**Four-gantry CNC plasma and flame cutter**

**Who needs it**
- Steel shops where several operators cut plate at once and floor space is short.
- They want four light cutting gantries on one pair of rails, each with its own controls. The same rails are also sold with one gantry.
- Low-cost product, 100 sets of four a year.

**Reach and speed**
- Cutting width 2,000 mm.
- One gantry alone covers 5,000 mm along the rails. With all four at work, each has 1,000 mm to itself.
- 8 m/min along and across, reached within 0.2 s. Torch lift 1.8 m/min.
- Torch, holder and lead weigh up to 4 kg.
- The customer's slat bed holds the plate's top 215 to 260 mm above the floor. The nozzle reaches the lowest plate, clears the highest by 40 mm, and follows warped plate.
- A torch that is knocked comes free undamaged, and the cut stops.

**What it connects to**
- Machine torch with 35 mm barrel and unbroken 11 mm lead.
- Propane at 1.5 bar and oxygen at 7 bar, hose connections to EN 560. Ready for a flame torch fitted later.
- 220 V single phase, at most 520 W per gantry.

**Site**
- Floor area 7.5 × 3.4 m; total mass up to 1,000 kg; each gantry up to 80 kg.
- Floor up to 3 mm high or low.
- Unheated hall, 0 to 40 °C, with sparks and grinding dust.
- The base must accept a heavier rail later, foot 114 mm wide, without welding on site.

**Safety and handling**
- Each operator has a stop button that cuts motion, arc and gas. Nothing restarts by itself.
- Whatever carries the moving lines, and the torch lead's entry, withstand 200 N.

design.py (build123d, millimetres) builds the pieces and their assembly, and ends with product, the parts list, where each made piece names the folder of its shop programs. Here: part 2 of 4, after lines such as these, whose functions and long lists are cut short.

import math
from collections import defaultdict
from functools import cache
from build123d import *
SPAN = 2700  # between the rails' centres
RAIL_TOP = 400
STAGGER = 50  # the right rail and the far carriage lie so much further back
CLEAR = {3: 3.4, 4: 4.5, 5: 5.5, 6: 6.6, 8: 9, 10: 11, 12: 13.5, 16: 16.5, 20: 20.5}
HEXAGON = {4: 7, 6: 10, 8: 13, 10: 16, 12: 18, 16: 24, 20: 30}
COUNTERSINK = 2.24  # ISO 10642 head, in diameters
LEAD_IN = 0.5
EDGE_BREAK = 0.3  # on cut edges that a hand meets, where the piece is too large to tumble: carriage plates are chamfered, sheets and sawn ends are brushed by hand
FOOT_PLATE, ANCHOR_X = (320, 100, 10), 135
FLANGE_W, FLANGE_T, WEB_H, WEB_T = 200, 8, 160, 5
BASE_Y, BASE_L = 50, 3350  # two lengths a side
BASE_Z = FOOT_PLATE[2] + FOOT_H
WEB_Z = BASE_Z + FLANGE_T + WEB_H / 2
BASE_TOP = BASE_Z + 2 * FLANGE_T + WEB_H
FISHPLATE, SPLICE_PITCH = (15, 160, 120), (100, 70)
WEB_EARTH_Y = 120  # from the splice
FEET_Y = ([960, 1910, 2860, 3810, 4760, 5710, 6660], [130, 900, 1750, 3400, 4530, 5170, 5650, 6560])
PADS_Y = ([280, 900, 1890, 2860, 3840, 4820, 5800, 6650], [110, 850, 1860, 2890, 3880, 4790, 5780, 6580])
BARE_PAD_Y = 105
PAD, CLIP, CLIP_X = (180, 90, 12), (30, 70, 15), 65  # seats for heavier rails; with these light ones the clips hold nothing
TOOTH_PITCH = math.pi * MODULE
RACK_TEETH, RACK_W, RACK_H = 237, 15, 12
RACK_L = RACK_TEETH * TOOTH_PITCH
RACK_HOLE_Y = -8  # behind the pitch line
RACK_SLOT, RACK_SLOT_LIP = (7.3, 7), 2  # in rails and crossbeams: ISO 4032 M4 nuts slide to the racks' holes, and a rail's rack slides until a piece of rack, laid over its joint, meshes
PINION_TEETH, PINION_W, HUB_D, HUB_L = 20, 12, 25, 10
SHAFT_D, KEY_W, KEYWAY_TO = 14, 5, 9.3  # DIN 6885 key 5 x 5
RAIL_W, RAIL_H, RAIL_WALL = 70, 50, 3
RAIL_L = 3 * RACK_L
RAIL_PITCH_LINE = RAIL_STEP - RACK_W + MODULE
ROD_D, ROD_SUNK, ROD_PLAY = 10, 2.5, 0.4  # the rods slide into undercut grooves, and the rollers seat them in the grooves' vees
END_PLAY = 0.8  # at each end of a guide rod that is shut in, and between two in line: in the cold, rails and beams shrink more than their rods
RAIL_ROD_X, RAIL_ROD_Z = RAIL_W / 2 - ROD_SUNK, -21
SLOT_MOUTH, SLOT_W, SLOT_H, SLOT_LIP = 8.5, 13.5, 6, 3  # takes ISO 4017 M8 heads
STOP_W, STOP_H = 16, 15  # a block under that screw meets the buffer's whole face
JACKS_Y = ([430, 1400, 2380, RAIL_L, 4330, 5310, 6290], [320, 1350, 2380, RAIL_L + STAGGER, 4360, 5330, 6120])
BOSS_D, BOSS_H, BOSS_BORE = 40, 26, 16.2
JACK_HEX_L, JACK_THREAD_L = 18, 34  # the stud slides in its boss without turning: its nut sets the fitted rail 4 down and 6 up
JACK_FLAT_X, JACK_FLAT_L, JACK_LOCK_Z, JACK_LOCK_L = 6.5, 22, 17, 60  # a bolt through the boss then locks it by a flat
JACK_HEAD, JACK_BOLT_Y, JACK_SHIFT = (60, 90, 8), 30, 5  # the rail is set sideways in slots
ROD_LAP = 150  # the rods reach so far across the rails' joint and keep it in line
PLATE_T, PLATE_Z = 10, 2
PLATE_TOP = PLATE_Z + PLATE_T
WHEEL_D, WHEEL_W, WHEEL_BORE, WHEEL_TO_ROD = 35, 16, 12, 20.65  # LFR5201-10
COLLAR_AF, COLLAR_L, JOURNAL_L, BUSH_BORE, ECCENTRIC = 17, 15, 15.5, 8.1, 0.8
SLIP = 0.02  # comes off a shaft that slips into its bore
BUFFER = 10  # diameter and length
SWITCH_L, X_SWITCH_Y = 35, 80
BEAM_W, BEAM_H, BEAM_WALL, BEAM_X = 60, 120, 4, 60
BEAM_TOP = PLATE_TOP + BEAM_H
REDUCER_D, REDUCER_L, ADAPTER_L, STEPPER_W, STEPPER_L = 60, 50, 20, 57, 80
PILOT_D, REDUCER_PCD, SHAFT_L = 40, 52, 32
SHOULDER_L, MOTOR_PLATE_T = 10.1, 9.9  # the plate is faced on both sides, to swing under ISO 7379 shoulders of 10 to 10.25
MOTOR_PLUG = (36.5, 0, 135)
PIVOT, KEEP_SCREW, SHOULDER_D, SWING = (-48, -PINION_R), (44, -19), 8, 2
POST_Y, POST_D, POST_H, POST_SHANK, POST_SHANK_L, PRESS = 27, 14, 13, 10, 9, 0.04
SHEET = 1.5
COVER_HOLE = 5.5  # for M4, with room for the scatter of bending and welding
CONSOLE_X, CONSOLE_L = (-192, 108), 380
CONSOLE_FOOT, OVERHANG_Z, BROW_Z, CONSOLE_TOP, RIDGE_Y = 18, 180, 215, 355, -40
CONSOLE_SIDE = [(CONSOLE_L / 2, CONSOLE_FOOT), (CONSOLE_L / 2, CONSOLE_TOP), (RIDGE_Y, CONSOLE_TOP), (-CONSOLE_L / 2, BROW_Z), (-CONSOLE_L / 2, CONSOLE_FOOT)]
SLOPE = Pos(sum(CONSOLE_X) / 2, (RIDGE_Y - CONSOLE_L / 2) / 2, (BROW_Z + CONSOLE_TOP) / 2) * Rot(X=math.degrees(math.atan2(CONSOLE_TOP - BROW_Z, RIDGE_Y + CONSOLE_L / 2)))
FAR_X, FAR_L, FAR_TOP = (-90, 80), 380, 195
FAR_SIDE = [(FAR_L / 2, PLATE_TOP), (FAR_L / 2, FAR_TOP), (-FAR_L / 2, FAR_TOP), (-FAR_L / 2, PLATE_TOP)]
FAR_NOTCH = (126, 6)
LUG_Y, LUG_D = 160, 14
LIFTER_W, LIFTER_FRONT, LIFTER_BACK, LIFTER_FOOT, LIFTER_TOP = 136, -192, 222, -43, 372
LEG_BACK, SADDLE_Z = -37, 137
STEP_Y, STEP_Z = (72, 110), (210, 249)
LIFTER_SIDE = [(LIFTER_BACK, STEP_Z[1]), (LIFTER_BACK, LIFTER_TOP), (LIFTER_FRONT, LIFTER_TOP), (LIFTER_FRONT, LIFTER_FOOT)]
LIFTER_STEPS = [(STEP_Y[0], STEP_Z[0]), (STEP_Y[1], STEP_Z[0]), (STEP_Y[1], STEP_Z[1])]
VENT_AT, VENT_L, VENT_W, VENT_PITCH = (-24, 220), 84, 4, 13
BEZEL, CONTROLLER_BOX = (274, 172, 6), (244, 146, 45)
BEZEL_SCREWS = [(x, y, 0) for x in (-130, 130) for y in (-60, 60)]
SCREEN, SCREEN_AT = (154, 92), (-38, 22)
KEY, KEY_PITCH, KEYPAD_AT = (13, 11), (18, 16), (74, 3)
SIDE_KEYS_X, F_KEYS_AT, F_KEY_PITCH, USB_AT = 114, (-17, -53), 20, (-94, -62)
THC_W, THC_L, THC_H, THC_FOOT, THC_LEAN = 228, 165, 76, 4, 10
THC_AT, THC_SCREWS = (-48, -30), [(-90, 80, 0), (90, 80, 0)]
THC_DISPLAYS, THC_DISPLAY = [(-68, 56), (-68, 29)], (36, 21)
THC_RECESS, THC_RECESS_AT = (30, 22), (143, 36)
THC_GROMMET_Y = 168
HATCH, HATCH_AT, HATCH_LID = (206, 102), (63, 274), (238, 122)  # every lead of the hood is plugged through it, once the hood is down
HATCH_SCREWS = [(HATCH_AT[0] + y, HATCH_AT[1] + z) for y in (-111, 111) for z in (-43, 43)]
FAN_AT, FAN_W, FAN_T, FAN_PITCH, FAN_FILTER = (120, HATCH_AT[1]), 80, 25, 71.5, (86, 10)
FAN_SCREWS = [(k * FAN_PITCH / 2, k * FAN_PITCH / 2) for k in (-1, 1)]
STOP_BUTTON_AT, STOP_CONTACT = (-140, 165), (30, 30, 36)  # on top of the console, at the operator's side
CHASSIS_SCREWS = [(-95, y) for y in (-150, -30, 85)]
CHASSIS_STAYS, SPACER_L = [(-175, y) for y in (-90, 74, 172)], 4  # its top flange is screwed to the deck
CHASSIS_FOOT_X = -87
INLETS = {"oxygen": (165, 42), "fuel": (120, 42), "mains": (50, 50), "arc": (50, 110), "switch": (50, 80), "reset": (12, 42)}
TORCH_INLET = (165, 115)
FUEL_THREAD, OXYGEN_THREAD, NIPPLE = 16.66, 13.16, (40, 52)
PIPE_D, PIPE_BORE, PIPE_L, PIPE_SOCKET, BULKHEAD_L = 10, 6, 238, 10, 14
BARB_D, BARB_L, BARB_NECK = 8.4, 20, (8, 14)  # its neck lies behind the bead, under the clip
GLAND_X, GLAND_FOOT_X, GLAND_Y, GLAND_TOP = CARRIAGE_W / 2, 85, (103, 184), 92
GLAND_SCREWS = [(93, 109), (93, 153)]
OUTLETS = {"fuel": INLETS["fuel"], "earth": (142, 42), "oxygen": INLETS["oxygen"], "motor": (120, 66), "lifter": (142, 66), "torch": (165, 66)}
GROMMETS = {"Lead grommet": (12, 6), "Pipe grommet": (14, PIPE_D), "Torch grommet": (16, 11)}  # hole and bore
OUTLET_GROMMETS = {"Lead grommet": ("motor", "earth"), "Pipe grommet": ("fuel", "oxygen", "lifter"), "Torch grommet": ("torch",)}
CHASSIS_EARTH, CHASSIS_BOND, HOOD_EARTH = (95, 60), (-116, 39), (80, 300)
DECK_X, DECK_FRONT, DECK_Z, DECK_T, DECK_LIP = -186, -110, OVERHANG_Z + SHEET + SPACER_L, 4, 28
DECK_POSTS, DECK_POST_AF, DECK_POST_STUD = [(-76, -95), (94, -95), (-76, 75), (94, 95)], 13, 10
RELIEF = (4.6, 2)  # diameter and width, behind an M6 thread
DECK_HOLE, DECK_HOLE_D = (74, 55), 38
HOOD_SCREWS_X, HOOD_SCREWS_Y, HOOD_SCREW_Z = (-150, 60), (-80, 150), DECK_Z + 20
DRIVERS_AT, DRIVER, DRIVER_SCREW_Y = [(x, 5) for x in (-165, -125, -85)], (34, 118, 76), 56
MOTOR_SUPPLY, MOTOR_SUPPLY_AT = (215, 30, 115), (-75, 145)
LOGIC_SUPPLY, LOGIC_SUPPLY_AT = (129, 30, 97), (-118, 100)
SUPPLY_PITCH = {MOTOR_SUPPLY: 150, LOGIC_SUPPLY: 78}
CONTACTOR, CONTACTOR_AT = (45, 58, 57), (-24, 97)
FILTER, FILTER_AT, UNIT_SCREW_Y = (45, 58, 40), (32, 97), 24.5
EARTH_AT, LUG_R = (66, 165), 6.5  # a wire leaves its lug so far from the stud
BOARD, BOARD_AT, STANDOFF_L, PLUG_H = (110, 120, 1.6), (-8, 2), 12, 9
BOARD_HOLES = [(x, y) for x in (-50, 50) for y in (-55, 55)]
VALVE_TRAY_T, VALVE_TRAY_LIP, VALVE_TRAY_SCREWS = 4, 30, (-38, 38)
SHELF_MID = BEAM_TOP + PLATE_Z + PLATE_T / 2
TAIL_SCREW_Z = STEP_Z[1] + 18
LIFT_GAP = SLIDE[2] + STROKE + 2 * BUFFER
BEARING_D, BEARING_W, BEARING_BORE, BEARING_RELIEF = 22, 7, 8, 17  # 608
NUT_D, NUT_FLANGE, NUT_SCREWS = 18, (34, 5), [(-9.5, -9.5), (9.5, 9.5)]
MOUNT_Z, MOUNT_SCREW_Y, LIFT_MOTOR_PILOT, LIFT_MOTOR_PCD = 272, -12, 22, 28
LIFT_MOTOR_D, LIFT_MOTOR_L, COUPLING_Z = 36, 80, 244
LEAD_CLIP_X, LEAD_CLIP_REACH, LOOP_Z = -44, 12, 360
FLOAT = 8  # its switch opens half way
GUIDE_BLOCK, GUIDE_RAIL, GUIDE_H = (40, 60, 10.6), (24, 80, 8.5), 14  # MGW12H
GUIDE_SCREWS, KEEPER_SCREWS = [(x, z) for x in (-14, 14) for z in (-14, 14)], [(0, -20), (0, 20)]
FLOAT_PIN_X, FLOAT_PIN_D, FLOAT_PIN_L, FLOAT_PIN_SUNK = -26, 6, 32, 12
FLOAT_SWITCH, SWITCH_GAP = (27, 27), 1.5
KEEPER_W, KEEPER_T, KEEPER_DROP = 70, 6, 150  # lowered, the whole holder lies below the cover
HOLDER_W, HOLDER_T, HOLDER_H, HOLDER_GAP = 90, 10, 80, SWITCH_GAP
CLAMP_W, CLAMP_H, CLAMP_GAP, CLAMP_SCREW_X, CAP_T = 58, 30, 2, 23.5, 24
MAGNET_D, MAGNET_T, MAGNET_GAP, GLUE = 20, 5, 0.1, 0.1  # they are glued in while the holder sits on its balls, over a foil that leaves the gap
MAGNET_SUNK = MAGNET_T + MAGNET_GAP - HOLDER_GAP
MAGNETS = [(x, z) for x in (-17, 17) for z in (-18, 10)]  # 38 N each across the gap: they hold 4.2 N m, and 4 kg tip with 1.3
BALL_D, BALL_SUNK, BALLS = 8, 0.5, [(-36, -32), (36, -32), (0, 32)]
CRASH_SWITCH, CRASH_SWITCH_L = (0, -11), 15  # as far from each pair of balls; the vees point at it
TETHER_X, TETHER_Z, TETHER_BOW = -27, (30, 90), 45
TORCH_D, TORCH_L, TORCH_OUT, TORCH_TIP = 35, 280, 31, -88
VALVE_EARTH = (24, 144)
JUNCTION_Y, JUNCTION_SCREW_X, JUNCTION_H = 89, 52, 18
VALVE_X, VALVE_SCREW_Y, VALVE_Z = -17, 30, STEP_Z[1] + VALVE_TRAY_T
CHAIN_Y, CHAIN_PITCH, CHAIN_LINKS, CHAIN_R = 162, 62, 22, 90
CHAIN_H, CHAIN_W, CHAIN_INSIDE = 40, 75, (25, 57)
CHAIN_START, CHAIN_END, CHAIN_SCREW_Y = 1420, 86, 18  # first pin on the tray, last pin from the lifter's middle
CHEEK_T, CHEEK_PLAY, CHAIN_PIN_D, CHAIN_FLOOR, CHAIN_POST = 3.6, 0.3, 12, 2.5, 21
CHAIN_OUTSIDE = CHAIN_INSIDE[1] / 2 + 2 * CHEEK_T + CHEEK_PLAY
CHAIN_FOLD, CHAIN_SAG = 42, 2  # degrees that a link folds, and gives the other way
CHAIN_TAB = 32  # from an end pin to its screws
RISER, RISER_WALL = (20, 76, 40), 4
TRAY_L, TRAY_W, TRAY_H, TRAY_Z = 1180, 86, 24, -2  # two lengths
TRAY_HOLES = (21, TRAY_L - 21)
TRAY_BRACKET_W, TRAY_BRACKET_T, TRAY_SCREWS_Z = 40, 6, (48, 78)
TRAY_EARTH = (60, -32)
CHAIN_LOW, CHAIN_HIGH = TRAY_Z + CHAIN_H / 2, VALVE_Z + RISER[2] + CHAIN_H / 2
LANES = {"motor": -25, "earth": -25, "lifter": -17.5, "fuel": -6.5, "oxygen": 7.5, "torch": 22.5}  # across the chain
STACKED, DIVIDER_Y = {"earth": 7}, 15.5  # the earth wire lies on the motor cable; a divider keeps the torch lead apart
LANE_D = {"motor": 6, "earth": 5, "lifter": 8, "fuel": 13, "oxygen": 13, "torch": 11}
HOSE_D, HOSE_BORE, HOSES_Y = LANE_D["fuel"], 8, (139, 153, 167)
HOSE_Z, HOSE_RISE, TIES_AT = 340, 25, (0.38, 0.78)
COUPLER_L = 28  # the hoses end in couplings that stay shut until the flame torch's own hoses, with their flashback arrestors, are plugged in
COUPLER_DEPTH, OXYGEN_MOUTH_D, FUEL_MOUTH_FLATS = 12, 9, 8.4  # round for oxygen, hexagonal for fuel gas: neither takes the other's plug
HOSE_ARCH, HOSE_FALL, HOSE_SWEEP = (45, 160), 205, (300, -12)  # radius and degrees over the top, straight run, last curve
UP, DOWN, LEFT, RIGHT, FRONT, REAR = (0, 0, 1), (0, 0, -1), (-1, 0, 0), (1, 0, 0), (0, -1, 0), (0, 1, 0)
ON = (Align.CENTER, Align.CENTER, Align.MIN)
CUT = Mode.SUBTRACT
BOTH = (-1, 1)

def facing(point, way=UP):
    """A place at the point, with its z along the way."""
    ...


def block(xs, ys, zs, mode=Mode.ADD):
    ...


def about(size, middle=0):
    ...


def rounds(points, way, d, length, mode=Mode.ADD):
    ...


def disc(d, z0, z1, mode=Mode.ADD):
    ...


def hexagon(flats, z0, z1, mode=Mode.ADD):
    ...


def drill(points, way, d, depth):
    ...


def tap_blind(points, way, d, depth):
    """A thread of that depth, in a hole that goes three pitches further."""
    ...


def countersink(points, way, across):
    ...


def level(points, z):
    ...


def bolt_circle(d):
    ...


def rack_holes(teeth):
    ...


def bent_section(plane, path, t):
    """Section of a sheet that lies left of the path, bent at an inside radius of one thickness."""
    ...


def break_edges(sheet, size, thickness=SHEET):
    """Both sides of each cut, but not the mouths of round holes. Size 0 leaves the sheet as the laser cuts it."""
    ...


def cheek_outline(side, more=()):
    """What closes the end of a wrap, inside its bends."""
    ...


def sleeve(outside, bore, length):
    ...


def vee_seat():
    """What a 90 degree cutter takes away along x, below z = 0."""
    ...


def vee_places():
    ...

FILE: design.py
def make_keeper_plate():
    """Its front face is y = 0, the holder's middle z = 0."""
    screws, vee = [(x, 0, KEEPER_DROP + z) for x, z in KEEPER_SCREWS], vee_seat()
    with BuildPart() as p:
        with BuildSketch(Plane.XZ) as s:
            Rectangle(HOLDER_W, HOLDER_H)
            Rectangle(KEEPER_W, KEEPER_DROP + GUIDE_RAIL[1] / 2, align=(Align.CENTER, Align.MIN))
            fillet(s.vertices(), 3)
            with Locations((FLOAT_PIN_X, KEEPER_DROP - FLOAT / 2)):
                SlotOverall(FLOAT_PIN_D + FLOAT, FLOAT_PIN_D + 0.6, rotation=90, mode=CUT)
        extrude(amount=-KEEPER_T)
        with Locations(Plane.XZ), Locations(*vee_places()):
            add(vee, mode=CUT)
        drill(screws, REAR, CLEAR[4], KEEPER_T)
        drill([(CRASH_SWITCH[0], 0, CRASH_SWITCH[1]), (FLOAT_SWITCH[0], 0, KEEPER_DROP + FLOAT_SWITCH[1])], REAR, 8, KEEPER_T)
        drill([(TETHER_X, 0, TETHER_Z[1])], REAR, 4, KEEPER_T)
    return p.part


def clamp_outline():
    with BuildSketch() as s:
        RectangleRounded(CLAMP_W, CLAMP_H, 2)
    return s.sketch


def make_torch_holder():
    """About the torch's axis."""
    front = TORCH_OUT - HOLDER_T
    with BuildPart() as p:
        block(about(HOLDER_W), (front, TORCH_OUT), about(HOLDER_H))
        extrude(Plane.XZ.offset(-front) * clamp_outline(), front - CLAMP_GAP / 2)
        disc(TORCH_D, *about(CLAMP_H), CUT)  # 35 mm machine torch barrel
        drill([(x, TORCH_OUT, z) for x, z in MAGNETS], FRONT, MAGNET_D + GLUE, MAGNET_SUNK + GLUE)
        drill([(x, TORCH_OUT, z) for x, z in BALLS], FRONT, BALL_D + GLUE, BALL_D / 2 + BALL_SUNK)
        drill([(TETHER_X, TORCH_OUT, TETHER_Z[0])], FRONT, 4, HOLDER_T)
        tap_blind([(x * CLAMP_SCREW_X, CLAMP_GAP / 2, 0) for x in BOTH], REAR, 5, 12)
    return p.part


def cap_outline():
    with BuildSketch() as s:
        with Locations((0, -CLAMP_GAP / 2)):
            Rectangle(CLAMP_W, CAP_T, align=(Align.CENTER, Align.MAX))
        fillet(s.vertices().group_by(Axis.Y)[0], 1)
        Circle(TORCH_D / 2, mode=CUT)
    return s.sketch


def make_torch_cap():
    with BuildPart() as p:
        extrude(cap_outline(), CAP_T / 2, both=True)
        drill([(x * CLAMP_SCREW_X, -CLAMP_GAP / 2, 0) for x in BOTH], FRONT, CLEAR[5], CAP_T)
    return p.part


def make_valve_tray():
    tail = LIFTER_BACK - SHEET
    path = [(STEP_Y[0], SHELF_MID - 8), *LIFTER_STEPS, (tail, STEP_Z[1]), (tail, STEP_Z[1] + VALVE_TRAY_LIP)]
    with BuildPart() as p:
        extrude(bent_section(Plane.YZ, path, VALVE_TRAY_T), LIFTER_W / 2 - 2, both=True)
        drill([(x, STEP_Y[0], SHELF_MID) for x in VALVE_TRAY_SCREWS], FRONT, CLEAR[5], VALVE_TRAY_T)
        drill([(x, tail, TAIL_SCREW_Z) for x in VALVE_TRAY_SCREWS], FRONT, 4, VALVE_TRAY_T)
        drill([(x * JUNCTION_SCREW_X, JUNCTION_Y, STEP_Z[0]) for x in BOTH], UP, 4, VALVE_TRAY_T)
        drill([(VALVE_X, CHAIN_Y + y * VALVE_SCREW_Y, STEP_Z[1]) for y in BOTH] + [(*VALVE_EARTH, STEP_Z[1])], UP, CLEAR[4], VALVE_TRAY_T)
    return p.part


def make_chain_riser():
    with BuildPart() as p:
        Box(*RISER, align=ON)
        block((-RISER[0] / 2, RISER[0] / 2 - RISER_WALL), about(RISER[1]), (0, RISER[2] - RISER_WALL), CUT)
        drill([(0, y * CHAIN_SCREW_Y, RISER[2]) for y in BOTH], DOWN, 4, RISER_WALL)
    return p.part


def make_chain_tray(edge_break=EDGE_BREAK):
    """z = 0 is its floor."""
    path = [(-TRAY_W / 2, TRAY_H - SHEET), (-TRAY_W / 2, -SHEET), (TRAY_W / 2, -SHEET), (TRAY_W / 2, TRAY_H - SHEET)]
    with BuildPart() as p:
        extrude(bent_section(Plane.YZ, path, SHEET), TRAY_L)
        drill([(x, y * CHAIN_SCREW_Y, 0) for x in TRAY_HOLES for y in BOTH] + [(*TRAY_EARTH, 0)], DOWN, CLEAR[4], SHEET)
        break_edges(p.part, edge_break)
    return p.part


def make_tray_bracket():
    under = TRAY_Z - SHEET - TRAY_BRACKET_T
    path = [(BEAM_W / 2, TRAY_SCREWS_Z[1] + 10), (BEAM_W / 2, under), (CHAIN_Y + TRAY_W / 2 - 5, under)]
    with BuildPart() as p:
        extrude(bent_section(Plane.YZ, path, TRAY_BRACKET_T), TRAY_BRACKET_W / 2, both=True)
        drill([(0, BEAM_W / 2, z) for z in TRAY_SCREWS_Z], REAR, CLEAR[5], TRAY_BRACKET_T)
        drill([(0, CHAIN_Y + y * CHAIN_SCREW_Y, under) for y in BOTH], UP, 4, TRAY_BRACKET_T)
    return p.part


# ================================================================ covers
def make_console_wrap(edge_break=EDGE_BREAK):
    with BuildPart() as p:
        extrude(bent_section(Plane.YZ.offset(CONSOLE_X[0]), CONSOLE_SIDE, SHEET), CONSOLE_X[1] - CONSOLE_X[0])
        block((CONSOLE_X[0], -CONSOLE_X[1]), about(CONSOLE_L), (0, OVERHANG_Z), CUT)
        with BuildSketch(Plane(SLOPE)):
            RectangleRounded(CONTROLLER_BOX[0] + 2, CONTROLLER_BOX[1] + 2, 1)
            with Locations(*BEZEL_SCREWS):
                Circle(CLEAR[3] / 2)
        extrude(amount=-SHEET, mode=CUT)
        drill([(THC_AT[0] + x, THC_AT[1] + y, CONSOLE_TOP) for x, y, _ in THC_SCREWS], DOWN, CLEAR[4], SHEET)
        drill([(THC_AT[0], THC_GROMMET_Y, CONSOLE_TOP)], DOWN, GROMMETS["Lead grommet"][0], SHEET)
        drill([(*STOP_BUTTON_AT, CONSOLE_TOP)], DOWN, 22.4, SHEET)  # IEC 60947-5-1 hole for 22 mm buttons
        drill([(HOOD_EARTH[0], CONSOLE_L / 2, HOOD_EARTH[1])], FRONT, CLEAR[4], SHEET)
        drill([(x, CONSOLE_L / 2, HOOD_SCREW_Z) for x in HOOD_SCREWS_X], FRONT, COVER_HOLE, SHEET)
        with BuildSketch(Plane.XZ.offset(-CONSOLE_L / 2)):  # air outlet
            with Locations((-110, 280)), GridLocations(12, 0, 9, 1):
                SlotOverall(70, 5, rotation=90)
        extrude(amount=SHEET, mode=CUT)
        break_edges(p.part, edge_break)
    return p.part


def make_console_outer_cheek(edge_break=EDGE_BREAK):
    with BuildPart() as p:
        extrude(cheek_outline(CONSOLE_SIDE), SHEET)
        block((0, SHEET), about(CONSOLE_L), (0, OVERHANG_Z), CUT)
        break_edges(p.part, edge_break)
    return p.part


def make_console_inner_cheek(edge_break=EDGE_BREAK):
    with BuildPart() as p:
        extrude(cheek_outline(CONSOLE_SIDE), SHEET)
        with BuildSketch(Plane.YZ):  # ways for beam and gland plate, and the hatch
            RectangleRounded(BEAM_W + 4, 2 * (BEAM_TOP + 2), 2)
            with Locations((sum(GLAND_Y) / 2, 0)):
                RectangleRounded(GLAND_Y[1] - GLAND_Y[0] - 10, 2 * (GLAND_TOP - 7), 8)
            with Locations(HATCH_AT):
                RectangleRounded(*HATCH, 8)
            with Locations(*HATCH_SCREWS):
                Circle(5.4 / 2)  # M4 clinch nuts
            with Locations(*[(y, HOOD_SCREW_Z) for y in HOOD_SCREWS_Y]):
                Circle(COVER_HOLE / 2)
        extrude(amount=SHEET, mode=CUT)
        break_edges(p.part, edge_break)
    return p.part


def make_hatch_lid(edge_break=EDGE_BREAK):
    with BuildPart() as p:
        with BuildSketch(Plane.YZ):
            with Locations(HATCH_AT):
                RectangleRounded(*HATCH_LID, 6)
            with Locations(*HATCH_SCREWS):
                Circle(COVER_HOLE / 2, mode=CUT)
            with Locations(FAN_AT):
                Circle(FAN_W / 2 - 2, mode=CUT)
                with Locations(*FAN_SCREWS):
                    Circle(CLEAR[4] / 2, mode=CUT)
        extrude(amount=SHEET)
        break_edges(p.part, edge_break)
    return p.part


def make_gland_plate():
    """Shuts the cheek's opening round the pipes and cables."""
    path = [(GLAND_FOOT_X, PLATE_TOP), (GLAND_X, PLATE_TOP), (GLAND_X, GLAND_TOP)]
    with BuildPart() as p:
        extrude(bent_section(Plane.XZ.offset(-GLAND_Y[1]), path, SHEET), GLAND_Y[1] - GLAND_Y[0])
        drill(level(GLAND_SCREWS, PLATE_TOP), UP, CLEAR[4], SHEET)
        for grommet, lanes in OUTLET_GROMMETS.items():
            drill([(GLAND_X, *OUTLETS[lane]) for lane in lanes], LEFT, GROMMETS[grommet][0], SHEET)
    return p.part


def make_gas_pipe():
    root = PIPE_L - BARB_L
    with BuildPart() as p:
        disc(PIPE_D, 0, root)
        disc(BARB_NECK[0], root, root + BARB_NECK[1])
        disc(BARB_D, root + BARB_NECK[1], PIPE_L)
        chamfer(p.edges().sort_by(Axis.Z)[-1], LEAD_IN)
        disc(PIPE_BORE, 0, PIPE_L, CUT)
    return p.part


def make_side_chassis(edge_break=EDGE_BREAK):
    wall = -CONSOLE_X[1]
    path = [(CONSOLE_X[0] + 2, OVERHANG_Z), (wall, OVERHANG_Z), (wall, PLATE_TOP), (CHASSIS_FOOT_X, PLATE_TOP)]
    with BuildPart() as p:
        extrude(bent_section(Plane.XZ, path, SHEET), CONSOLE_L / 2 - 2, both=True)
        drill(level(CHASSIS_SCREWS, PLATE_TOP), UP, CLEAR[4], SHEET)
        drill([(wall, y, z) for y, z in INLETS.values()], RIGHT, CLEAR[16], SHEET)
        drill([(wall, *TORCH_INLET)], RIGHT, CLEAR[20], SHEET)
        drill([(wall, *CHASSIS_EARTH), (wall, *CHASSIS_BOND)], RIGHT, CLEAR[4], SHEET)
        drill(level(CHASSIS_STAYS, OVERHANG_Z), UP, COVER_HOLE, SHEET)
        break_edges(p.part, edge_break)
    return p.part


def make_deck():
    side, back, lip = CONSOLE_X[1] - SHEET, CONSOLE_L / 2 - SHEET, DECK_Z + DECK_LIP
    relief = 3 * DECK_T
    with BuildPart() as p:
        extrude(bent_section(Plane.YZ.offset(DECK_X), [(DECK_FRONT, DECK_Z), (back, DECK_Z), (back, lip)], DECK_T), side - relief - DECK_X)
        extrude(bent_section(Plane.XZ.offset(-DECK_FRONT), [(DECK_X, DECK_Z), (side, DECK_Z), (side, lip)], DECK_T), DECK_FRONT + relief - back)
        drill(level(DECK_POSTS, DECK_Z), UP, CLEAR[5], DECK_T)
        drill([(x, back, HOOD_SCREW_Z) for x in HOOD_SCREWS_X], FRONT, 4, DECK_T)
        drill([(side, y, HOOD_SCREW_Z) for y in HOOD_SCREWS_Y], LEFT, 4, DECK_T)
        drill([(*DECK_HOLE, DECK_Z)], UP, DECK_HOLE_D, DECK_T)
        drill([(u, y, DECK_Z) for (x, y), pitch in zip((MOTOR_SUPPLY_AT, LOGIC_SUPPLY_AT), SUPPLY_PITCH.values()) for u in about(pitch, x)], UP, CLEAR[4], DECK_T)
        drill([(x, y + k * DRIVER_SCREW_Y, DECK_Z) for x, y in DRIVERS_AT for k in BOTH], UP, 4, DECK_T)
        drill([(x, y + k * UNIT_SCREW_Y, DECK_Z) for x, y in (CONTACTOR_AT, FILTER_AT) for k in BOTH] + level([EARTH_AT, *CHASSIS_STAYS], DECK_Z), UP, 4, DECK_T)
        drill([(BOARD_AT[0] + x, BOARD_AT[1] + y, DECK_Z) for x, y in BOARD_HOLES], UP, 4.2, DECK_T)  # M3 clinch standoffs
    return p.part


def make_deck_post():
    with BuildPart() as p:
        disc(6, -DECK_POST_STUD, -RELIEF[1])
        disc(RELIEF[0], -RELIEF[1], 0)
        chamfer(p.edges().sort_by(Axis.Z)[0], 0.8)
        hexagon(DECK_POST_AF, 0, DECK_Z - PLATE_TOP)
        tap_blind([(0, 0, DECK_Z - PLATE_TOP)], DOWN, 5, 12)
    return p.part


def make_far_wrap(edge_break=EDGE_BREAK):
    with BuildPart() as p:
        extrude(bent_section(Plane.YZ.offset(FAR_X[0]), FAR_SIDE, SHEET), FAR_X[1] - FAR_X[0])
        with BuildSketch(Plane.XZ):
            with Locations((sum(FAR_X) / 2, PLATE_TOP)):
                RectangleRounded(FAR_NOTCH[0], 2 * FAR_NOTCH[1], 3)
        extrude(amount=FAR_L / 2, both=True, mode=CUT)
        break_edges(p.part, edge_break)
    return p.part


def make_far_outer_cheek(edge_break=EDGE_BREAK, notched=False):
    lugs = [(0, y * LUG_Y, PLATE_Z + PLATE_T / 2) for y in BOTH]
    with BuildPart() as p:
        extrude(cheek_outline(FAR_SIDE), SHEET)
        with BuildSketch(Plane.YZ):
            with Locations(*[(y * LUG_Y, PLATE_TOP) for y in BOTH]):
                SlotCenterToCenter(PLATE_T, LUG_D, rotation=90)
        extrude(amount=SHEET)
        drill(lugs, RIGHT, COVER_HOLE, SHEET)
        if notched:
            with BuildSketch(Plane.YZ):
                with Locations((-STAGGER, 0)):
                    RectangleRounded(BEAM_W + 14, 2 * (BEAM_TOP + 10), 3)
            extrude(amount=SHEET, mode=CUT)
        break_edges(p.part, edge_break)
    return p.part


def make_far_inner_cheek(edge_break=EDGE_BREAK):
    return make_far_outer_cheek(edge_break, notched=True)


def make_lifter_wrap(edge_break=EDGE_BREAK):
    with BuildPart() as p:
        extrude(bent_section(Plane.YZ, LIFTER_SIDE, SHEET), LIFTER_W / 2, both=True)
        drill([(x, LIFTER_BACK, TAIL_SCREW_Z) for x in VALVE_TRAY_SCREWS], FRONT, COVER_HOLE, SHEET)
        with BuildSketch(Plane.XY.offset(LIFTER_TOP)):
            with Locations((VALVE_X, HOSES_Y[1])):
                SlotCenterToCenter(HOSES_Y[2] - HOSES_Y[0], HOSE_D + 5, rotation=90)
        extrude(amount=-SHEET, mode=CUT)
        break_edges(p.part, edge_break)
    return p.part


def make_lifter_cheek(edge_break=EDGE_BREAK, notched=False):
    saddle = [(LEG_BACK, LIFTER_FOOT), (LEG_BACK, SADDLE_Z), (STEP_Y[0], SADDLE_Z), *LIFTER_STEPS]
    with BuildPart() as p:
        extrude(cheek_outline(LIFTER_SIDE, saddle), SHEET)
        with BuildSketch(Plane.YZ):
            with Locations(VENT_AT), GridLocations(VENT_PITCH, 0, 3, 1):
                SlotOverall(VENT_L, VENT_W, rotation=90)
            with Locations((MOUNT_SCREW_Y, MOUNT_Z + PLATE_T / 2)):
                Circle(COVER_HOLE / 2)
            if notched:  # way for the chain
                with Locations((CHAIN_Y, STEP_Z[1])):
                    RectangleRounded(CHAIN_W + 10, 2 * (CHAIN_HIGH + CHAIN_H / 2 + 4 - STEP_Z[1]), 3)
        extrude(amount=SHEET, mode=CUT)
        break_edges(p.part, edge_break)
    return p.part


def make_lifter_chain_cheek(edge_break=EDGE_BREAK):
    return make_lifter_cheek(edge_break, notched=True)


def make_relay_board():
    with BuildPart() as p:
        Box(*BOARD, align=ON)
        drill(level(BOARD_HOLES, 0), UP, 3.2, BOARD[2])
    return p.part


# ================================================================ standard parts
def make_cap_screw(d, length):
    with BuildPart() as p:
        disc(d, -length, 0)
        disc({3: 5.5, 4: 7, 5: 8.5, 8: 13}[d], 0, d)
        hexagon({3: 2.5, 4: 3, 5: 4, 8: 6}[d], d / 2, d, CUT)
    return p.part


def make_button_screw(d, length, flange=0):
    with BuildPart() as p:
        with BuildSketch(Plane.XZ):
            Polygon((0, -length), (d / 2, -length), (d / 2, 0), (0.95 * d, 0), (0.95 * d, 0.1 * d), (0.75 * d, 0.35 * d), (0.42 * d, 0.55 * d), (0, 0.55 * d), align=None)
        revolve()
        if flange:
            disc(flange, 0, 0.15 * d)
        hexagon(0.62 * d, 0.2 * d, d, CUT)
    return p.part


def make_countersunk_screw(d, length):
    with BuildPart() as p:
        disc(d, -length, 0)
        with Locations(facing((0, 0, 0), DOWN)):
            Cone(d * COUNTERSINK / 2, d / 2, d * (COUNTERSINK - 1) / 2, align=ON)
        hexagon(0.62 * d, -0.4 * d, 0, CUT)
    return p.part


def make_hex_bolt(d, length):
    with BuildPart() as p:
        disc(d, -length, 0)
        hexagon(HEXAGON[d], 0, {8: 5.3, 10: 6.4, 12: 7.5}[d])
    return p.part


def make_set_screw(d, length):
    with BuildPart() as p:
        disc(d, -length, 0)
        chamfer(p.edges().sort_by(Axis.Z)[0], 0.6)
        hexagon(d / 2, -0.39 * length, 0, CUT)
    return p.part


def make_nut(d, height):
    with BuildPart() as p:
        hexagon(HEXAGON[d], 0, height)
        disc(d, 0, height, CUT)
    return p.part


def make_shoulder_screw():
    """z = 0 is the end of the shoulder."""
    with BuildPart() as p:
        disc(6, -11, 0)
        disc(SHOULDER_D - 0.04, 0, SHOULDER_L)
        disc(13, SHOULDER_L, SHOULDER_L + 5.5)
        hexagon(4, SHOULDER_L + 2.4, SHOULDER_L + 5.5, CUT)
    return p.part


def make_clinch_nut():
    with BuildPart() as p:
        disc(5.4, -0.9, 0)
        disc(7.9, 0, 2)
        disc(4, -0.9, 2, CUT)
    return p.part


def make_float_pin():
    with BuildPart() as p:
        disc(FLOAT_PIN_D, 0, FLOAT_PIN_L)
        chamfer(p.edges().filter_by(GeomType.CIRCLE), 0.6)
    return p.part


def make_ball():
    with BuildPart() as p:
        Sphere(BALL_D / 2)
    return p.part


def make_grommet(hole, bore, sheet, lip=2.5):
    with BuildPart() as p:
        disc(hole + 5, -2, 0)
        disc(hole, 0, sheet)
        disc(hole + 2 * lip, sheet, sheet + 2)
        disc(bore, -2, sheet + 2, CUT)
    return p.part


# ================================================================ bought units
def make_roller_hub():
    return sleeve(20, WHEEL_BORE, WHEEL_W)


def make_roller():
    with BuildPart() as p:
        disc(WHEEL_D, 0.3, WHEEL_W - 0.3)
        disc(20.1, 0, WHEEL_W, CUT)
        with Locations((0, 0, WHEEL_W / 2)):
            Torus(WHEEL_TO_ROD + 0.2, ROD_D / 2 + 0.2, mode=CUT)
    return p.part


def make_buffer():
    with BuildPart() as p:
        disc(BUFFER, 0, BUFFER)
        disc(4, -8, 0)
    return p.part


def make_limit_switch(length=SWITCH_L):
    """Its sensing face is z = 0."""
    with BuildPart() as p:
        disc(8, 0, length)
    return p.part


def make_guide_rail(play=0):
    """Along y; z = 0 is the mounting face of its block."""
    top = GUIDE_H - GUIDE_RAIL[2]
    with BuildPart() as p:
        block(about(GUIDE_RAIL[0] + 2 * play), about(GUIDE_RAIL[1]), (top - play, GUIDE_H))
        drill([(x, -GUIDE_RAIL[1] / 2, top + 2.5) for x in about(GUIDE_RAIL[0])], REAR, 2.5 - 2 * play, GUIDE_RAIL[1])  # raceways
        if not play:
            drill(level(KEEPER_SCREWS, GUIDE_H), DOWN, 4, GUIDE_RAIL[2])
    return p.part


def make_guide_block():
    way = make_guide_rail(SLIP)
    with BuildPart() as p:
        Box(*GUIDE_BLOCK, align=ON)
        add(way, mode=CUT)
        drill(level(GUIDE_SCREWS, 0), UP, 3, 3.6)
    return p.part


def make_tether():
    """From the eye on the keeper, at y = 0, in a slack bow to the eye on the holder."""
    (low, high), step = TETHER_Z, HOLDER_GAP + HOLDER_T
    eyes = [(0, 0, high), (0, -step, low)]
    with BuildLine(Plane.YZ) as path:
        FilletPolyline((-1, high - 3), (-1, high - 18), (-TETHER_BOW, high - 18), (-TETHER_BOW, low + 18), (-step - 1, low + 18), (-step - 1, low + 3), radius=10)
    with BuildPart() as p:
        with BuildSketch(Plane(path.wire() @ 0, z_dir=DOWN)):
            Circle(0.75)
        sweep(path=path.wire())
        rounds(eyes, FRONT, 9, 2)
        drill(eyes, FRONT, CLEAR[4], 2)
    return p.part


def make_lead_clip():
    """z = 0 is the face that it lies on; the lead runs along y."""
    outside = LANE_D["torch"] + 2
    with BuildPart() as p:
        block((0, LEAD_CLIP_REACH + 5), about(10), (0, 1))
        rounds([(0, -5, outside / 2)], REAR, outside, 10)
        drill([(0, -5, outside / 2)], REAR, LANE_D["torch"], 10)
        drill([(LEAD_CLIP_REACH, 0, 0)], UP, CLEAR[4], 1)
    return p.part


def make_geared_stepper():
    with BuildPart() as p:
        block(about(REDUCER_D), about(REDUCER_D), (REDUCER_L, REDUCER_L + ADAPTER_L))
        block(about(STEPPER_W), about(STEPPER_W), (REDUCER_L + ADAPTER_L, REDUCER_L + ADAPTER_L + STEPPER_L))
        chamfer(p.edges().filter_by(Axis.Z).group_by(Axis.Z)[-1], 5)
        chamfer(p.edges().filter_by(Axis.Z).group_by(Axis.Z)[0], 4)
        disc(REDUCER_D, 0, REDUCER_L)
        disc(PILOT_D - SLIP, -3, 0)
        block((0, MOTOR_PLUG[0]), about(18), about(12, MOTOR_PLUG[2]))
        disc(17.1, -3, 25, CUT)
        drill(level(bolt_circle(REDUCER_PCD), 0), UP, 5, 12)
    return p.part


def make_reducer_shaft():
    with BuildPart() as p:
        disc(SHAFT_D - SLIP, -SHAFT_L, 0)
        chamfer(p.edges().sort_by(Axis.Z)[0], LEAD_IN)
        disc(17, PINION_W + HUB_L - SHAFT_L, 25)
        block((0, KEYWAY_TO - 0.3), about(KEY_W - SLIP), (2 - SHAFT_L, 20 - SHAFT_L))  # its key
    return p.part

def make_lift_motor():
    with BuildPart() as p:
        disc(LIFT_MOTOR_D, 0, LIFT_MOTOR_L)
        disc(LIFT_MOTOR_PILOT - 0.1, -2, 0)
        disc(8.1, -2, 15, CUT)
        drill(level(bolt_circle(LIFT_MOTOR_PCD), 0), UP, 3, 8)
    return p.part


def make_lift_motor_shaft():
    with BuildPart() as p:
        disc(8, -24, 15)
    return p.part


def make_lead_screw():
    with BuildPart() as p:
        disc(BEARING_BORE + 0.005, -BEARING_W, LIFT_GAP + 29)  # k5 journals
        chamfer(p.edges().filter_by(GeomType.CIRCLE), LEAD_IN)
        disc(12, 0, LIFT_GAP)
    return p.part


def make_lead_nut():
    with BuildPart() as p:
        disc(NUT_FLANGE[0], 0, NUT_FLANGE[1])
        disc(NUT_D - 0.1, -25, 0)
        disc(12.1, -25, NUT_FLANGE[1], CUT)
        drill(level(NUT_SCREWS, 0), UP, CLEAR[4], NUT_FLANGE[1])
    return p.part


def make_torch():
    """Nozzle, shield cap, head and insulated barrel."""
    with BuildPart() as p:
        with BuildSketch(Plane.XZ):
            Polygon((0, 0), (4, 0), (6, 3), (10, 3), (12.5, 7), (12.5, 36), (14, 38), (14, 70), (TORCH_D / 2, 74), (TORCH_D / 2, TORCH_L - 20), (9, TORCH_L), (0, TORCH_L), align=None)
        revolve()
        disc(1.5, 0, 5, CUT)
    return p.part


def make_valve_block():
    with BuildPart() as p:
        block(about(25), about(84), (0, 72))
        rounds([(-12.5, k * 27, 40) for k in (-1, 0, 1)], LEFT, 24, 32)  # coils
        inlets = [(12.5, LANES[gas], CHAIN_HIGH - VALVE_Z) for gas in ("fuel", "oxygen")]
        rounds(inlets, RIGHT, BARB_D, BARB_L)  # barbs, drawn without their ribs
        drill(inlets, RIGHT, PIPE_BORE, BARB_L)
        outlets = [(0, y - CHAIN_Y, 72) for y in HOSES_Y]
        rounds(outlets, UP, HOSE_D, HOSE_Z - VALVE_Z - 72)
        rounds(outlets, UP, BARB_D, HOSE_Z - VALVE_Z - 50)
        drill(outlets, UP, 5, 50)
        drill([(0, y * VALVE_SCREW_Y, 0) for y in BOTH], UP, 4, 8)
    return p.part


def hose_path():
    with BuildLine(Plane.XZ) as path:
        rise = Line((0, 0), (0, HOSE_RISE))
        arch = JernArc(rise @ 1, rise % 1, *HOSE_ARCH)
        fall = Line(arch @ 1, arch @ 1 + (arch % 1) * HOSE_FALL)
        curve = JernArc(fall @ 1, fall % 1, *HOSE_SWEEP)
        Line(curve @ 1, curve @ 1 + (curve % 1) * BARB_L)
    return path.wire()


def make_hose():
    path = hose_path()
    with BuildPart() as p:
        with BuildSketch():
            Circle(HOSE_D / 2)
            Circle(HOSE_BORE / 2, mode=CUT)
        sweep(path=path)
    return p.part


def make_hose_coupler(fuel=False):
    """z = 0 is the end of the hose. Its poppet is not drawn."""
    with BuildPart() as p:
        disc(BARB_D, -14, 0)
        disc(HOSE_D + 0.5, 0, COUPLER_L)
        chamfer(p.edges().sort_by(Axis.Z)[-1], LEAD_IN)
        disc(5, -14, COUPLER_L, CUT)
        if fuel:
            hexagon(FUEL_MOUTH_FLATS, COUPLER_L - COUPLER_DEPTH, COUPLER_L, CUT)
        else:
            disc(OXYGEN_MOUTH_D, COUPLER_L - COUPLER_DEPTH, COUPLER_L, CUT)
    return p.part


def make_hose_tie():
    with BuildPart() as p:
        with BuildSketch():
            SlotCenterToCenter(HOSES_Y[2] - HOSES_Y[0], HOSE_D + 2.4)
            SlotCenterToCenter(HOSES_Y[2] - HOSES_Y[0], HOSE_D, mode=CUT)
        extrude(amount=2.5, both=True)
    return p.part


@cache
def chain_pins(lifter_x):
    """x and z of the chain's pivots: along the tray, round the bend, up a slope and over into the lifter."""
    end, rise = lifter_x + CHAIN_END, CHAIN_HIGH - CHAIN_LOW - 2 * CHAIN_R

    def lay(bend_x):
        turn = math.atan2(rise, end - bend_x)
        runs = [(bend_x - CHAIN_START, 0), (turn * CHAIN_R, 1 / CHAIN_R), (math.hypot(rise, end - bend_x), 0), ((math.pi - turn) * CHAIN_R, 1 / CHAIN_R)]

        def spot(along):
            x, z, angle = CHAIN_START, CHAIN_LOW, 0
            for length, curve in [*runs, (SPAN, 0)]:
                step = max(min(along, length), 0)
                chord = 2 * math.sin(step * curve / 2) / curve if curve else step
                x, z = x + chord * math.cos(angle + step * curve / 2), z + chord * math.sin(angle + step * curve / 2)
                angle, along = angle + step * curve, along - length
            return x, z

        along, pins = 0, [spot(0)]
        for _ in range(CHAIN_LINKS):
            while (short := CHAIN_PITCH - math.dist(spot(along), pins[-1])) > 1e-6:
                along += short
            pins.append(spot(along))
        return sum(length for length, _ in runs) - along, pins

    bend_x = SPAN
    while abs(spare := lay(bend_x)[0]) > 1e-4:
        bend_x -= spare / (1 - math.cos(math.atan2(rise, end - bend_x)))
    return lay(bend_x)[1]


def chain_headings(lifter_x):
    """Degrees at which each link stands, and last the lifter's end bracket."""
    pins = chain_pins(lifter_x)
    return [abs(math.degrees(math.atan2(b[1] - a[1], b[0] - a[0]))) for a, b in zip(pins, pins[1:])] + [180]


def chain_bends(lifter_x):
    headings = chain_headings(lifter_x)
    return [b - a for a, b in zip([0] + headings, headings)]


def chain_cheek(x, toward, outer, locking=False):
    """One side plate, from the pivot at x to a square end. An outer one holds the pin, an inner one turns on it."""
    with BuildSketch(Plane.XZ.offset(CHAIN_INSIDE[1] / 2 + outer * (CHEEK_T + CHEEK_PLAY))) as s:
        with Locations(((x + toward) / 2, 0)):
            Rectangle(abs(toward - x), CHAIN_H)
        with Locations((x, 0)):
            Circle(CHAIN_H / 2)
            if outer:  # its corners stop on the next link's post, when straight and when folded
                folded = [(CHAIN_SAG, 8), (CHAIN_SAG, 19)] if locking else [(CHAIN_FOLD, 2), (CHAIN_FOLD, 7.5)]
                corners = [(-CHAIN_SAG, -19), (-CHAIN_SAG, -3), *folded]
                low, low_end, high_end, high = (tuple(Vector(CHAIN_POST, side).rotate(Axis.Z, turn))[:2] for turn, side in corners)
                Polygon((0, -CHAIN_H / 2), low, low_end, (10, 3), high_end, high, (0, CHAIN_H / 2), align=None)
            Circle(CHAIN_PIN_D / 2 + (-PRESS if outer else 0.15), mode=CUT)
    extrude(s.sketch, CHEEK_T)


def make_chain_link():
    middle, bar = CHAIN_PITCH / 2, (CHAIN_INSIDE[0] / 2, CHAIN_H / 2 - 1)
    with BuildPart() as p:
        chain_cheek(0, middle, outer=False)
        chain_cheek(CHAIN_PITCH, middle, outer=True)
        block((CHAIN_POST, CHAIN_PITCH - CHAIN_POST), (-CHAIN_INSIDE[1] / 2, -CHAIN_OUTSIDE), about(CHAIN_H))
        mirror(about=Plane.XZ)
        for z in BOTH:
            block(about(24, middle), about(CHAIN_INSIDE[1]), [z * v for v in bar])
        block(about(16, middle), about(1.5, DIVIDER_Y), about(CHAIN_INSIDE[0]))
    return p.part


def make_chain_end(outer):
    """End bracket; its pivot is the origin, its floor lies toward -x. The outer one is of the locking kind."""
    with BuildPart() as p:
        chain_cheek(0, -CHAIN_TAB - 10, outer, locking=True)
        mirror(about=Plane.XZ)
        block(about(14, -CHAIN_TAB - 3), about(CHAIN_INSIDE[1] + 2 * outer * (CHEEK_T + CHEEK_PLAY)), (-CHAIN_H / 2, CHAIN_FLOOR - CHAIN_H / 2))
        block((-CHAIN_TAB - 10, -CHAIN_TAB - 6), about(CHAIN_INSIDE[1] + 2 * outer * (CHEEK_T + CHEEK_PLAY)), (-CHAIN_H / 2, CHAIN_INSIDE[0] / 2))  # strain relief
        for lane, y in LANES.items():
            drill([(-CHAIN_TAB - 10, y, BOTH[outer] * STACKED.get(lane, 0))], RIGHT, LANE_D[lane] + 0.2, 4)
        drill([(-CHAIN_TAB, y * CHAIN_SCREW_Y, 0) for y in BOTH], DOWN, CLEAR[4], CHAIN_H / 2)
    return p.part


def make_chain_pin():
    with BuildPart() as p:
        disc(CHAIN_PIN_D, -2 * CHEEK_T - CHEEK_PLAY, 0)
        disc(22, 0, CHAIN_W / 2 - CHAIN_OUTSIDE)
    return p.part


KEYS = [(KEYPAD_AT[0] + i * KEY_PITCH[0], KEYPAD_AT[1] + (j - 3.5) * KEY_PITCH[1]) for i in (-1, 0, 1) for j in range(8)]
GAS_KEYS = [(SIDE_KEYS_X, y) for _, y in KEYS[4:8]]
RUN_KEYS = [(SIDE_KEYS_X, KEYS[j][1]) for j in (0, 2, 3)]
F_KEYS = [(F_KEYS_AT[0] + (k - 2.5) * F_KEY_PITCH, F_KEYS_AT[1]) for k in range(6)]


def make_keys(places):
    """A silicone mat under the controller's face, with its keys standing through it."""
    xs, ys = zip(*places)
    with BuildPart() as p:
        block((min(xs) - 8, max(xs) + 8), (min(ys) - 7, max(ys) + 7), (BEZEL[2] - 3, BEZEL[2] - 2))
        with BuildSketch(Plane.XY.offset(BEZEL[2] - 2)) as s:
            with Locations(*places):
                Rectangle(*KEY)
            chamfer(s.vertices(), 1.5)
        extrude(amount=3.5)
    return p.part


def make_screen():
    with BuildPart() as p:
        block(about(SCREEN[0], SCREEN_AT[0]), about(SCREEN[1], SCREEN_AT[1]), (1, 3))
    return p.part


def make_controller():
    mats = [make_keys(places) for places in (KEYS, GAS_KEYS, RUN_KEYS, F_KEYS)]
    with BuildPart() as p:
        with BuildSketch():
            RectangleRounded(*BEZEL[:2], 4)
        extrude(amount=BEZEL[2])
        chamfer(p.edges().group_by(Axis.Z)[-1], 2)
        block(about(CONTROLLER_BOX[0]), about(CONTROLLER_BOX[1]), (-CONTROLLER_BOX[2], 0))
        block(about(SCREEN[0], SCREEN_AT[0]), about(SCREEN[1], SCREEN_AT[1]), (1, BEZEL[2]), CUT)
        block(about(13, USB_AT[0]), about(6, USB_AT[1]), (-4, BEZEL[2]), CUT)  # USB A socket
        drill([(-95 + 10 * k, -36, BEZEL[2]) for k in range(14)], DOWN, 3, 1)  # row of lamps
        add(mats, mode=CUT)
        drill(BEZEL_SCREWS, UP, 3, 5.3)
    return p.part


def make_height_controller():
    """Its origin lies on the console, under the middle of its front edge."""
    top = THC_FOOT + THC_H
    with BuildPart() as p:
        with BuildSketch(Plane.YZ) as s:
            Polygon((0, THC_FOOT), (THC_L, THC_FOOT), (THC_L, top), (THC_H * math.tan(math.radians(THC_LEAN)), top), align=None)
            chamfer(s.vertices().group_by(Axis.X)[-1], 8)
        extrude(amount=THC_W / 2, both=True)
        chamfer(p.edges().filter_by(Axis.Y), 3)
        with Locations(*[(x, THC_L / 2, top) for x in (-98, -88, -78, 30, 78, 88, 98)]):  # grooves of the lid
            Box(3, THC_L, 2, mode=CUT)
        for x, _, _ in THC_SCREWS:
            block(about(20, x), (15, THC_L - 15), (0, THC_FOOT))
        for x in BOTH:  # sunken field in each side
            block(about(3, x * THC_W / 2), about(THC_RECESS[0], THC_RECESS_AT[0]), about(THC_RECESS[1], THC_RECESS_AT[1]), CUT)
        rounds([(0, THC_L, 45)], REAR, 16, 12)
        drill(THC_SCREWS, UP, 4, 9)
    return p.part


def make_height_panel(keyed):
    """Front panel, with toggles or with keys."""
    with BuildPart() as p:
        with BuildSketch():
            with Locations((0, THC_H / 2)):
                RectangleRounded(THC_W - 4, THC_H - 2, 3)
            with Locations(*THC_DISPLAYS):
                Rectangle(*THC_DISPLAY, mode=CUT)
        extrude(amount=2)
        rounds([(-101, 16 + 9 * k, 2) for k in range(6)], UP, 3, 1)  # lamps
        if keyed:
            with Locations(*[(x, y, 2) for x in (-25, 5, 35, 68, 90) for y in (26, 52)]):
                Box(17, 13, 1.5, align=ON)
            block(about(THC_W - 10), (2, 11), (2, 4))  # ledge
        else:
            rounds([(x, y, 2) for x in (62, 86) for y in (29, 54)], UP, 5, 5)
    return p.part


def make_height_display():
    with BuildPart() as p:
        Box(*THC_DISPLAY, 1.5, align=ON)
    return p.part


def make_height_knob():
    with BuildPart() as p:
        Cone(7.5, 6, 13, align=ON)
    return p.part


def make_flanged_unit(size, screw_y):
    """Driver, contactor, filter or terminal block: a case on a flange, with its terminals on top."""
    with BuildPart() as p:
        Box(size[0], size[1], 3, align=ON)
        Box(size[0], 2 * screw_y - 10, size[2] - 8, align=ON)
        Box(size[0] - 8, 2 * screw_y - 12, size[2], align=ON)
        drill([(0, y * screw_y, 0) for y in BOTH], UP, CLEAR[4], 3)
    return p.part


def make_supply(size):
    with BuildPart() as p:
        Box(size[0], size[1], size[2] - 10, align=ON)
        block((size[0] / 2 - 90, size[0] / 2 - 4), about(14), (0, size[2]))  # terminal strip
        drill([(x, 0, 0) for x in about(SUPPLY_PITCH[size])], UP, 4, 5)
    return p.part


def make_fan():
    with BuildPart() as p:
        with BuildSketch():
            RectangleRounded(FAN_W, FAN_W, 4)
            Circle(FAN_W / 2 - 2, mode=CUT)
            Circle(16)
            with PolarLocations(26, 7):
                Rectangle(26, 3)
        extrude(amount=FAN_T)
        drill([(x * FAN_PITCH / 2, y * FAN_PITCH / 2, 0) for x in BOTH for y in BOTH], UP, 4, FAN_T)
    return p.part


def make_fan_filter():
    """Frame and grille; the mat and the spark mesh behind it are not drawn."""
    width, thickness = FAN_FILTER
    with BuildPart() as p:
        with BuildSketch():
            RectangleRounded(width, width, 5)
            with GridLocations(7, 0, 9, 1):
                SlotOverall(70, 5, rotation=90, mode=CUT)
        extrude(amount=thickness)
        disc(FAN_W - 4, 0, thickness - 2, CUT)
        drill(level(FAN_SCREWS, 0), UP, CLEAR[4], thickness)
        drill(level(FAN_SCREWS, 2), UP, 8, thickness)
    return p.part


def make_stop_button():
    with BuildPart() as p:
        disc(22, -14, 0)
        disc(29, 0, 12)
        disc(40, 12, 24)
        fillet(p.edges().sort_by(Axis.Z)[-1], 6)
    return p.part


def make_stop_contact():
    with BuildPart() as p:
        Box(*STOP_CONTACT, align=ON)
        disc(22, 0, 15, CUT)
    return p.part


def make_bulkhead(d, length, bore):
    """A socket or button through the side chassis, with an M16x1.5 shank."""
    with BuildPart() as p:
        disc(16, -BULKHEAD_L, 0)
        hexagon(22, 0, 6)
        disc(d, 6, length)
        disc(bore, 8, length, CUT)
    return p.part


def make_gas_inlet(thread):
    """EN 560 hose connection outside, solder socket inside."""
    with BuildPart() as p:
        disc(16, -BULKHEAD_L, 0)
        hexagon(22, 0, 6)
        disc(11, 6, NIPPLE[0])
        disc(thread, *NIPPLE)
        disc(PIPE_BORE, -BULKHEAD_L, NIPPLE[1], CUT)
        countersink([(0, 0, NIPPLE[1])], DOWN, thread - 4)
        disc(PIPE_D + 0.1, -BULKHEAD_L, PIPE_SOCKET - BULKHEAD_L, CUT)
    return p.part


def make_torch_gland():
    with BuildPart() as p:
        disc(20, -BULKHEAD_L, 0)
        hexagon(24, 0, 5)
        disc(23, 5, 28)
        fillet(p.edges().sort_by(Axis.Z)[-1], 4)
        disc(LANE_D["torch"], -BULKHEAD_L, 28, CUT)
    return p.part


# ================================================================ where each copy goes
PLACES, BODIES = defaultdict(list), defaultdict(list, base=[])
JOINS, JOINTS, STOPS, COUPLES, SPRINGS, LOOPS, CABLES, DRIVES, TOOLS, ORDER = ([] for _ in range(10))


def point(at, *local):
    return list((at * Pos(*local)).position)


def heading(at, way=UP):
    return [round(v, 6) for v in (at * Pos(*way)).position - at.position]


def put(piece, body, at):
    PLACES[piece].append(at)
    BODIES[body].append(f"{piece}-{len(PLACES[piece])}")
    return BODIES[body][-1]


def bring(steps, copies, way, travel):
    steps.append({"put": copies, "from": list(way), "travel": travel} if steps else {"put": copies})
    return copies


def fit(steps, piece, body, places, way=None, travel=60):
    """Places copies as one step of assembly; unless a way is given they come along their own z."""
    return bring(steps, [put(piece, body, at) for at in places], way or heading(places[0]), travel)


def fasten(steps, piece, body, at, points, way=UP, travel=45):
    return fit(steps, piece, body, [at * facing(p, way) for p in points], travel=travel)


def fit_group(steps, name, group, way=UP, travel=100):
    steps.append({"group": name, "steps": group})
    steps.append({"put": ["@" + name], "from": list(way), "travel": travel})


def join(kind, copies, other):
    JOINS.extend([copy, other, kind] for copy in copies)


def fit_earth_stud(steps, body, at, sheet):
    """A screw of its own through the sheet, with toothed washer, lug and nut on a bare spot; at lies on the inner face."""
    fasten(steps, "Screw M4x12", body, at, [(0, 0, -sheet)], DOWN)
    for z, piece in enumerate(("Earth washer", "Earth lug", "Earth nut")):
        fit(steps, piece, body, [at * Pos(Z=z)], travel=15)


def fit_stops(steps, body, places):
    stops = fit(steps, "Stop block", body, places)
    fit(steps, "Block screw", body, [at * Pos(Z=STOP_H) for at in places])
    return stops


def outward(side):
    """Turns +x away from the cutting area."""
    return Rot(Z=180 * (1 - side))


def build_floor_beam(side):
    x, splice = side * SPAN, BASE_Y + BASE_L
    for half in (0, 1):
        steps, y, coped = [], BASE_Y + half * BASE_L, (side, half) == (0, 0)
        here = lambda ys, z: [Pos(x, v, z) for v in ys if y < v <= y + BASE_L]
        lower, = fit(steps, "Short flange" if coped else "Flange", "base", [Pos(x, y, BASE_Z)])
        web, = fit(steps, "Coped web" if coped else "Web", "base", [Pos(x, splice, WEB_Z) * Rot(Z=180 * half)])
        upper, = fit(steps, "Flange", "base", [Pos(x, y, BASE_TOP - FLANGE_T)])
        join("weld", [lower, upper], web)
        tubes = fit(steps, "Foot tube", "base", here(FEET_Y[side], FOOT_PLATE[2]), DOWN)
        join("weld", tubes, lower)
        for plate, tube in zip(fit(steps, "Foot plate", "base", here(FEET_Y[side], 0), DOWN), tubes):
            join("weld", [plate], tube)
        join("weld", fit(steps, "Seat pad", "base", here(PADS_Y[side] + [BARE_PAD_Y] * coped, BASE_TOP)), upper)
        join("weld", fit(steps, "Jack boss", "base", [at * outward(side) for at in here(JACKS_Y[side], BASE_TOP)]), upper)
        if coped:
            join("weld", fit(steps, "End plate", "base", [Pos(x, y, BASE_TOP)], FRONT), upper)
        fit_group(ORDER, f"floor beam {2 * side + half + 1}", steps, UP, 400)
    fit(ORDER, "Fishplate", "base", [Pos(x + (WEB_T + FISHPLATE[0]) / 2, splice, WEB_Z)], RIGHT, 120)
    fasten(ORDER, "Splice bolt", "base", Pos(x, splice, WEB_Z), [(-WEB_T / 2, y, z) for y in about(SPLICE_PITCH[0]) for z in about(SPLICE_PITCH[1])], LEFT)
    studs = Pos(x + WEB_T / 2, splice, WEB_Z)
    for y in BOTH:
        fit_earth_stud(ORDER, "base", studs * facing((0, y * WEB_EARTH_Y, 0), RIGHT), WEB_T)
    bridge = [(out, y * (WEB_EARTH_Y - LUG_R), 0) for out, y in ((2, -1), (35, -1), (35, 1), (2, 1))]
    CABLES.append({"d": LANE_D["earth"], "finish": "green rubber", "through": laid("base", studs, LANE_D["earth"], bridge)})
    fit(ORDER, "Floor anchor", "base", [Pos(x + k * ANCHOR_X, y, FOOT_PLATE[2]) for y in FEET_Y[side] for k in BOTH], travel=100)
    clips = [Pos(x + k * CLIP_X, y, BASE_TOP + PAD[2]) for y in PADS_Y[side] for k in BOTH]
    fit(ORDER, "Seat clip", "base", clips)
    fit(ORDER, "Clip bolt", "base", [at * Pos(Z=CLIP[2]) for at in clips])
    if side == 0:
        fit(ORDER, "Pad bolt", "base", [Pos(k * CLIP_X, BARE_PAD_Y, BASE_TOP + PAD[2]) for k in BOTH])


def slide_nuts(steps, body, start, teeth, racks, way, travel):
    """The nuts for these racks of a row go into the T-slot from one end."""
    nuts = [start * Pos(k * RACK_L + x, RACK_HOLE_Y, -RACK_H - RACK_SLOT_LIP) * Rot(X=180) for k in racks for x in rack_holes(teeth)]
    fit(steps, "Rack nut", body, nuts, heading(start, way), travel)


def lay_racks(steps, piece, body, start, teeth, count):
    places = [start * Pos(k * RACK_L, 0, 0) for k in range(count)]
    racks = [fit(steps, piece, body, [at])[0] for at in places]
    fit(steps, "Rack screw", body, [at * Pos(x, RACK_HOLE_Y, 0) for at in places for x in rack_holes(teeth)])
    return start, teeth * TOOTH_PITCH, racks


def rail_frame(side):
    """The middle of a run of rails, with the rack toward -x."""
    return Pos(side * SPAN, RAIL_L + side * STAGGER, RAIL_TOP) * Rot(Z=180 * side)


def build_rail(side):
    jacks = lambda z: [Pos(side * SPAN, y, z) * outward(side) for y in JACKS_Y[side]]
    bolts = lambda z, way: [at * facing((0, k * JACK_BOLT_Y, 0), way) * Rot(Z=90) for at in jacks(z) for k in BOTH]
    seat = RAIL_TOP - RAIL_H
    fit(ORDER, "Jack nut", "base", jacks(BASE_TOP + BOSS_H))
    fit(ORDER, "Jack stud", "base", jacks(seat - JACK_HEAD[2] - JACK_HEX_L))
    fit(ORDER, "Jack bolt", "base", [at * facing((JACK_FLAT_X + JACK_LOCK_L, 0, 0), RIGHT) for at in jacks(BASE_TOP + JACK_LOCK_Z)], travel=20)
    fit(ORDER, "Jack head", "base", jacks(seat - JACK_HEAD[2]))
    fit(ORDER, "Jack screw", "base", jacks(seat))
    fit(ORDER, "Rail bolt", "base", bolts(seat + SLOT_LIP, UP))
    for end in BOTH:
        fit(ORDER, "Rail", "base", [rail_frame(side) * Pos(Y=end * RAIL_L / 2)], heading(rail_frame(side), (0, end, 0)), RAIL_L + 20)
    start = Pos(side * SPAN, side * STAGGER, RAIL_TOP)
    rods = fasten(ORDER, "Long rail rod", "base", start, [(x * BOTH[1 - side] * RAIL_ROD_X, RAIL_L + ROD_LAP - END_PLAY / 2, RAIL_ROD_Z) for x in BOTH], FRONT, RAIL_L + 2 * ROD_LAP)
    fasten(ORDER, "Short rail rod", "base", start, [(x * RAIL_ROD_X, RAIL_L + ROD_LAP + END_PLAY / 2, RAIL_ROD_Z) for x in BOTH], REAR, RAIL_L)
    fit(ORDER, "Rail nut", "base", bolts(seat - JACK_HEAD[2], DOWN), travel=14)
    track = rail_frame(side) * Pos(RAIL_PITCH_LINE, -RAIL_L, 0) * Rot(Z=90)
    for racks, way in ((range(3), LEFT), (range(3, 6), RIGHT)):
        slide_nuts(ORDER, "base", track, RACK_TEETH, racks, way, RAIL_L)
    return lay_racks(ORDER, "Rail rack", "base", track, RACK_TEETH, 6), rods


def fit_rollers(steps, body, axis, fixed, adjustable, rods):
    """Two rollers on plain bushes, and two on eccentrics. Each place lies on the plate, with x along the travel."""
    for bush, holes, throw, rod in (("Axle bush", fixed, 0, rods[0]), ("Eccentric bush", adjustable, ECCENTRIC, rods[1])):
        fit(steps, bush, body, [at * Pos(X=-throw) for at in holes])
        for hole in holes:
            at, name = hole * Pos(-throw, 0, COLLAR_L), f"roller {len(PLACES['Roller']) + 1}"
            _, roller = bring(steps, [put("Roller hub", body, at), put("Roller", name, at)], heading(at), 40)
            JOINTS.append({"name": name, "type": "hinge", "on": body, "moves": name, "at": point(at, 0, 0, WHEEL_W / 2), "axis": heading(at)})
            COUPLES.append({"follows": name, "drive": axis, "between": [roller, rod], "friction": True})
        fit(steps, "Roller screw", body, [at * Pos(Z=COLLAR_L + WHEEL_W) for at in holes])


def fit_switches(steps, body, faces, depth, piece="Limit switch"):
    """Proximity switches, set by their thread, each locked by a nut that lies so far behind its face."""
    fit(steps, piece, body, faces, travel=20)
    fit(steps, "Switch nut", body, [at * Pos(Z=depth) * Rot(Z=30) for at in faces], travel=30)
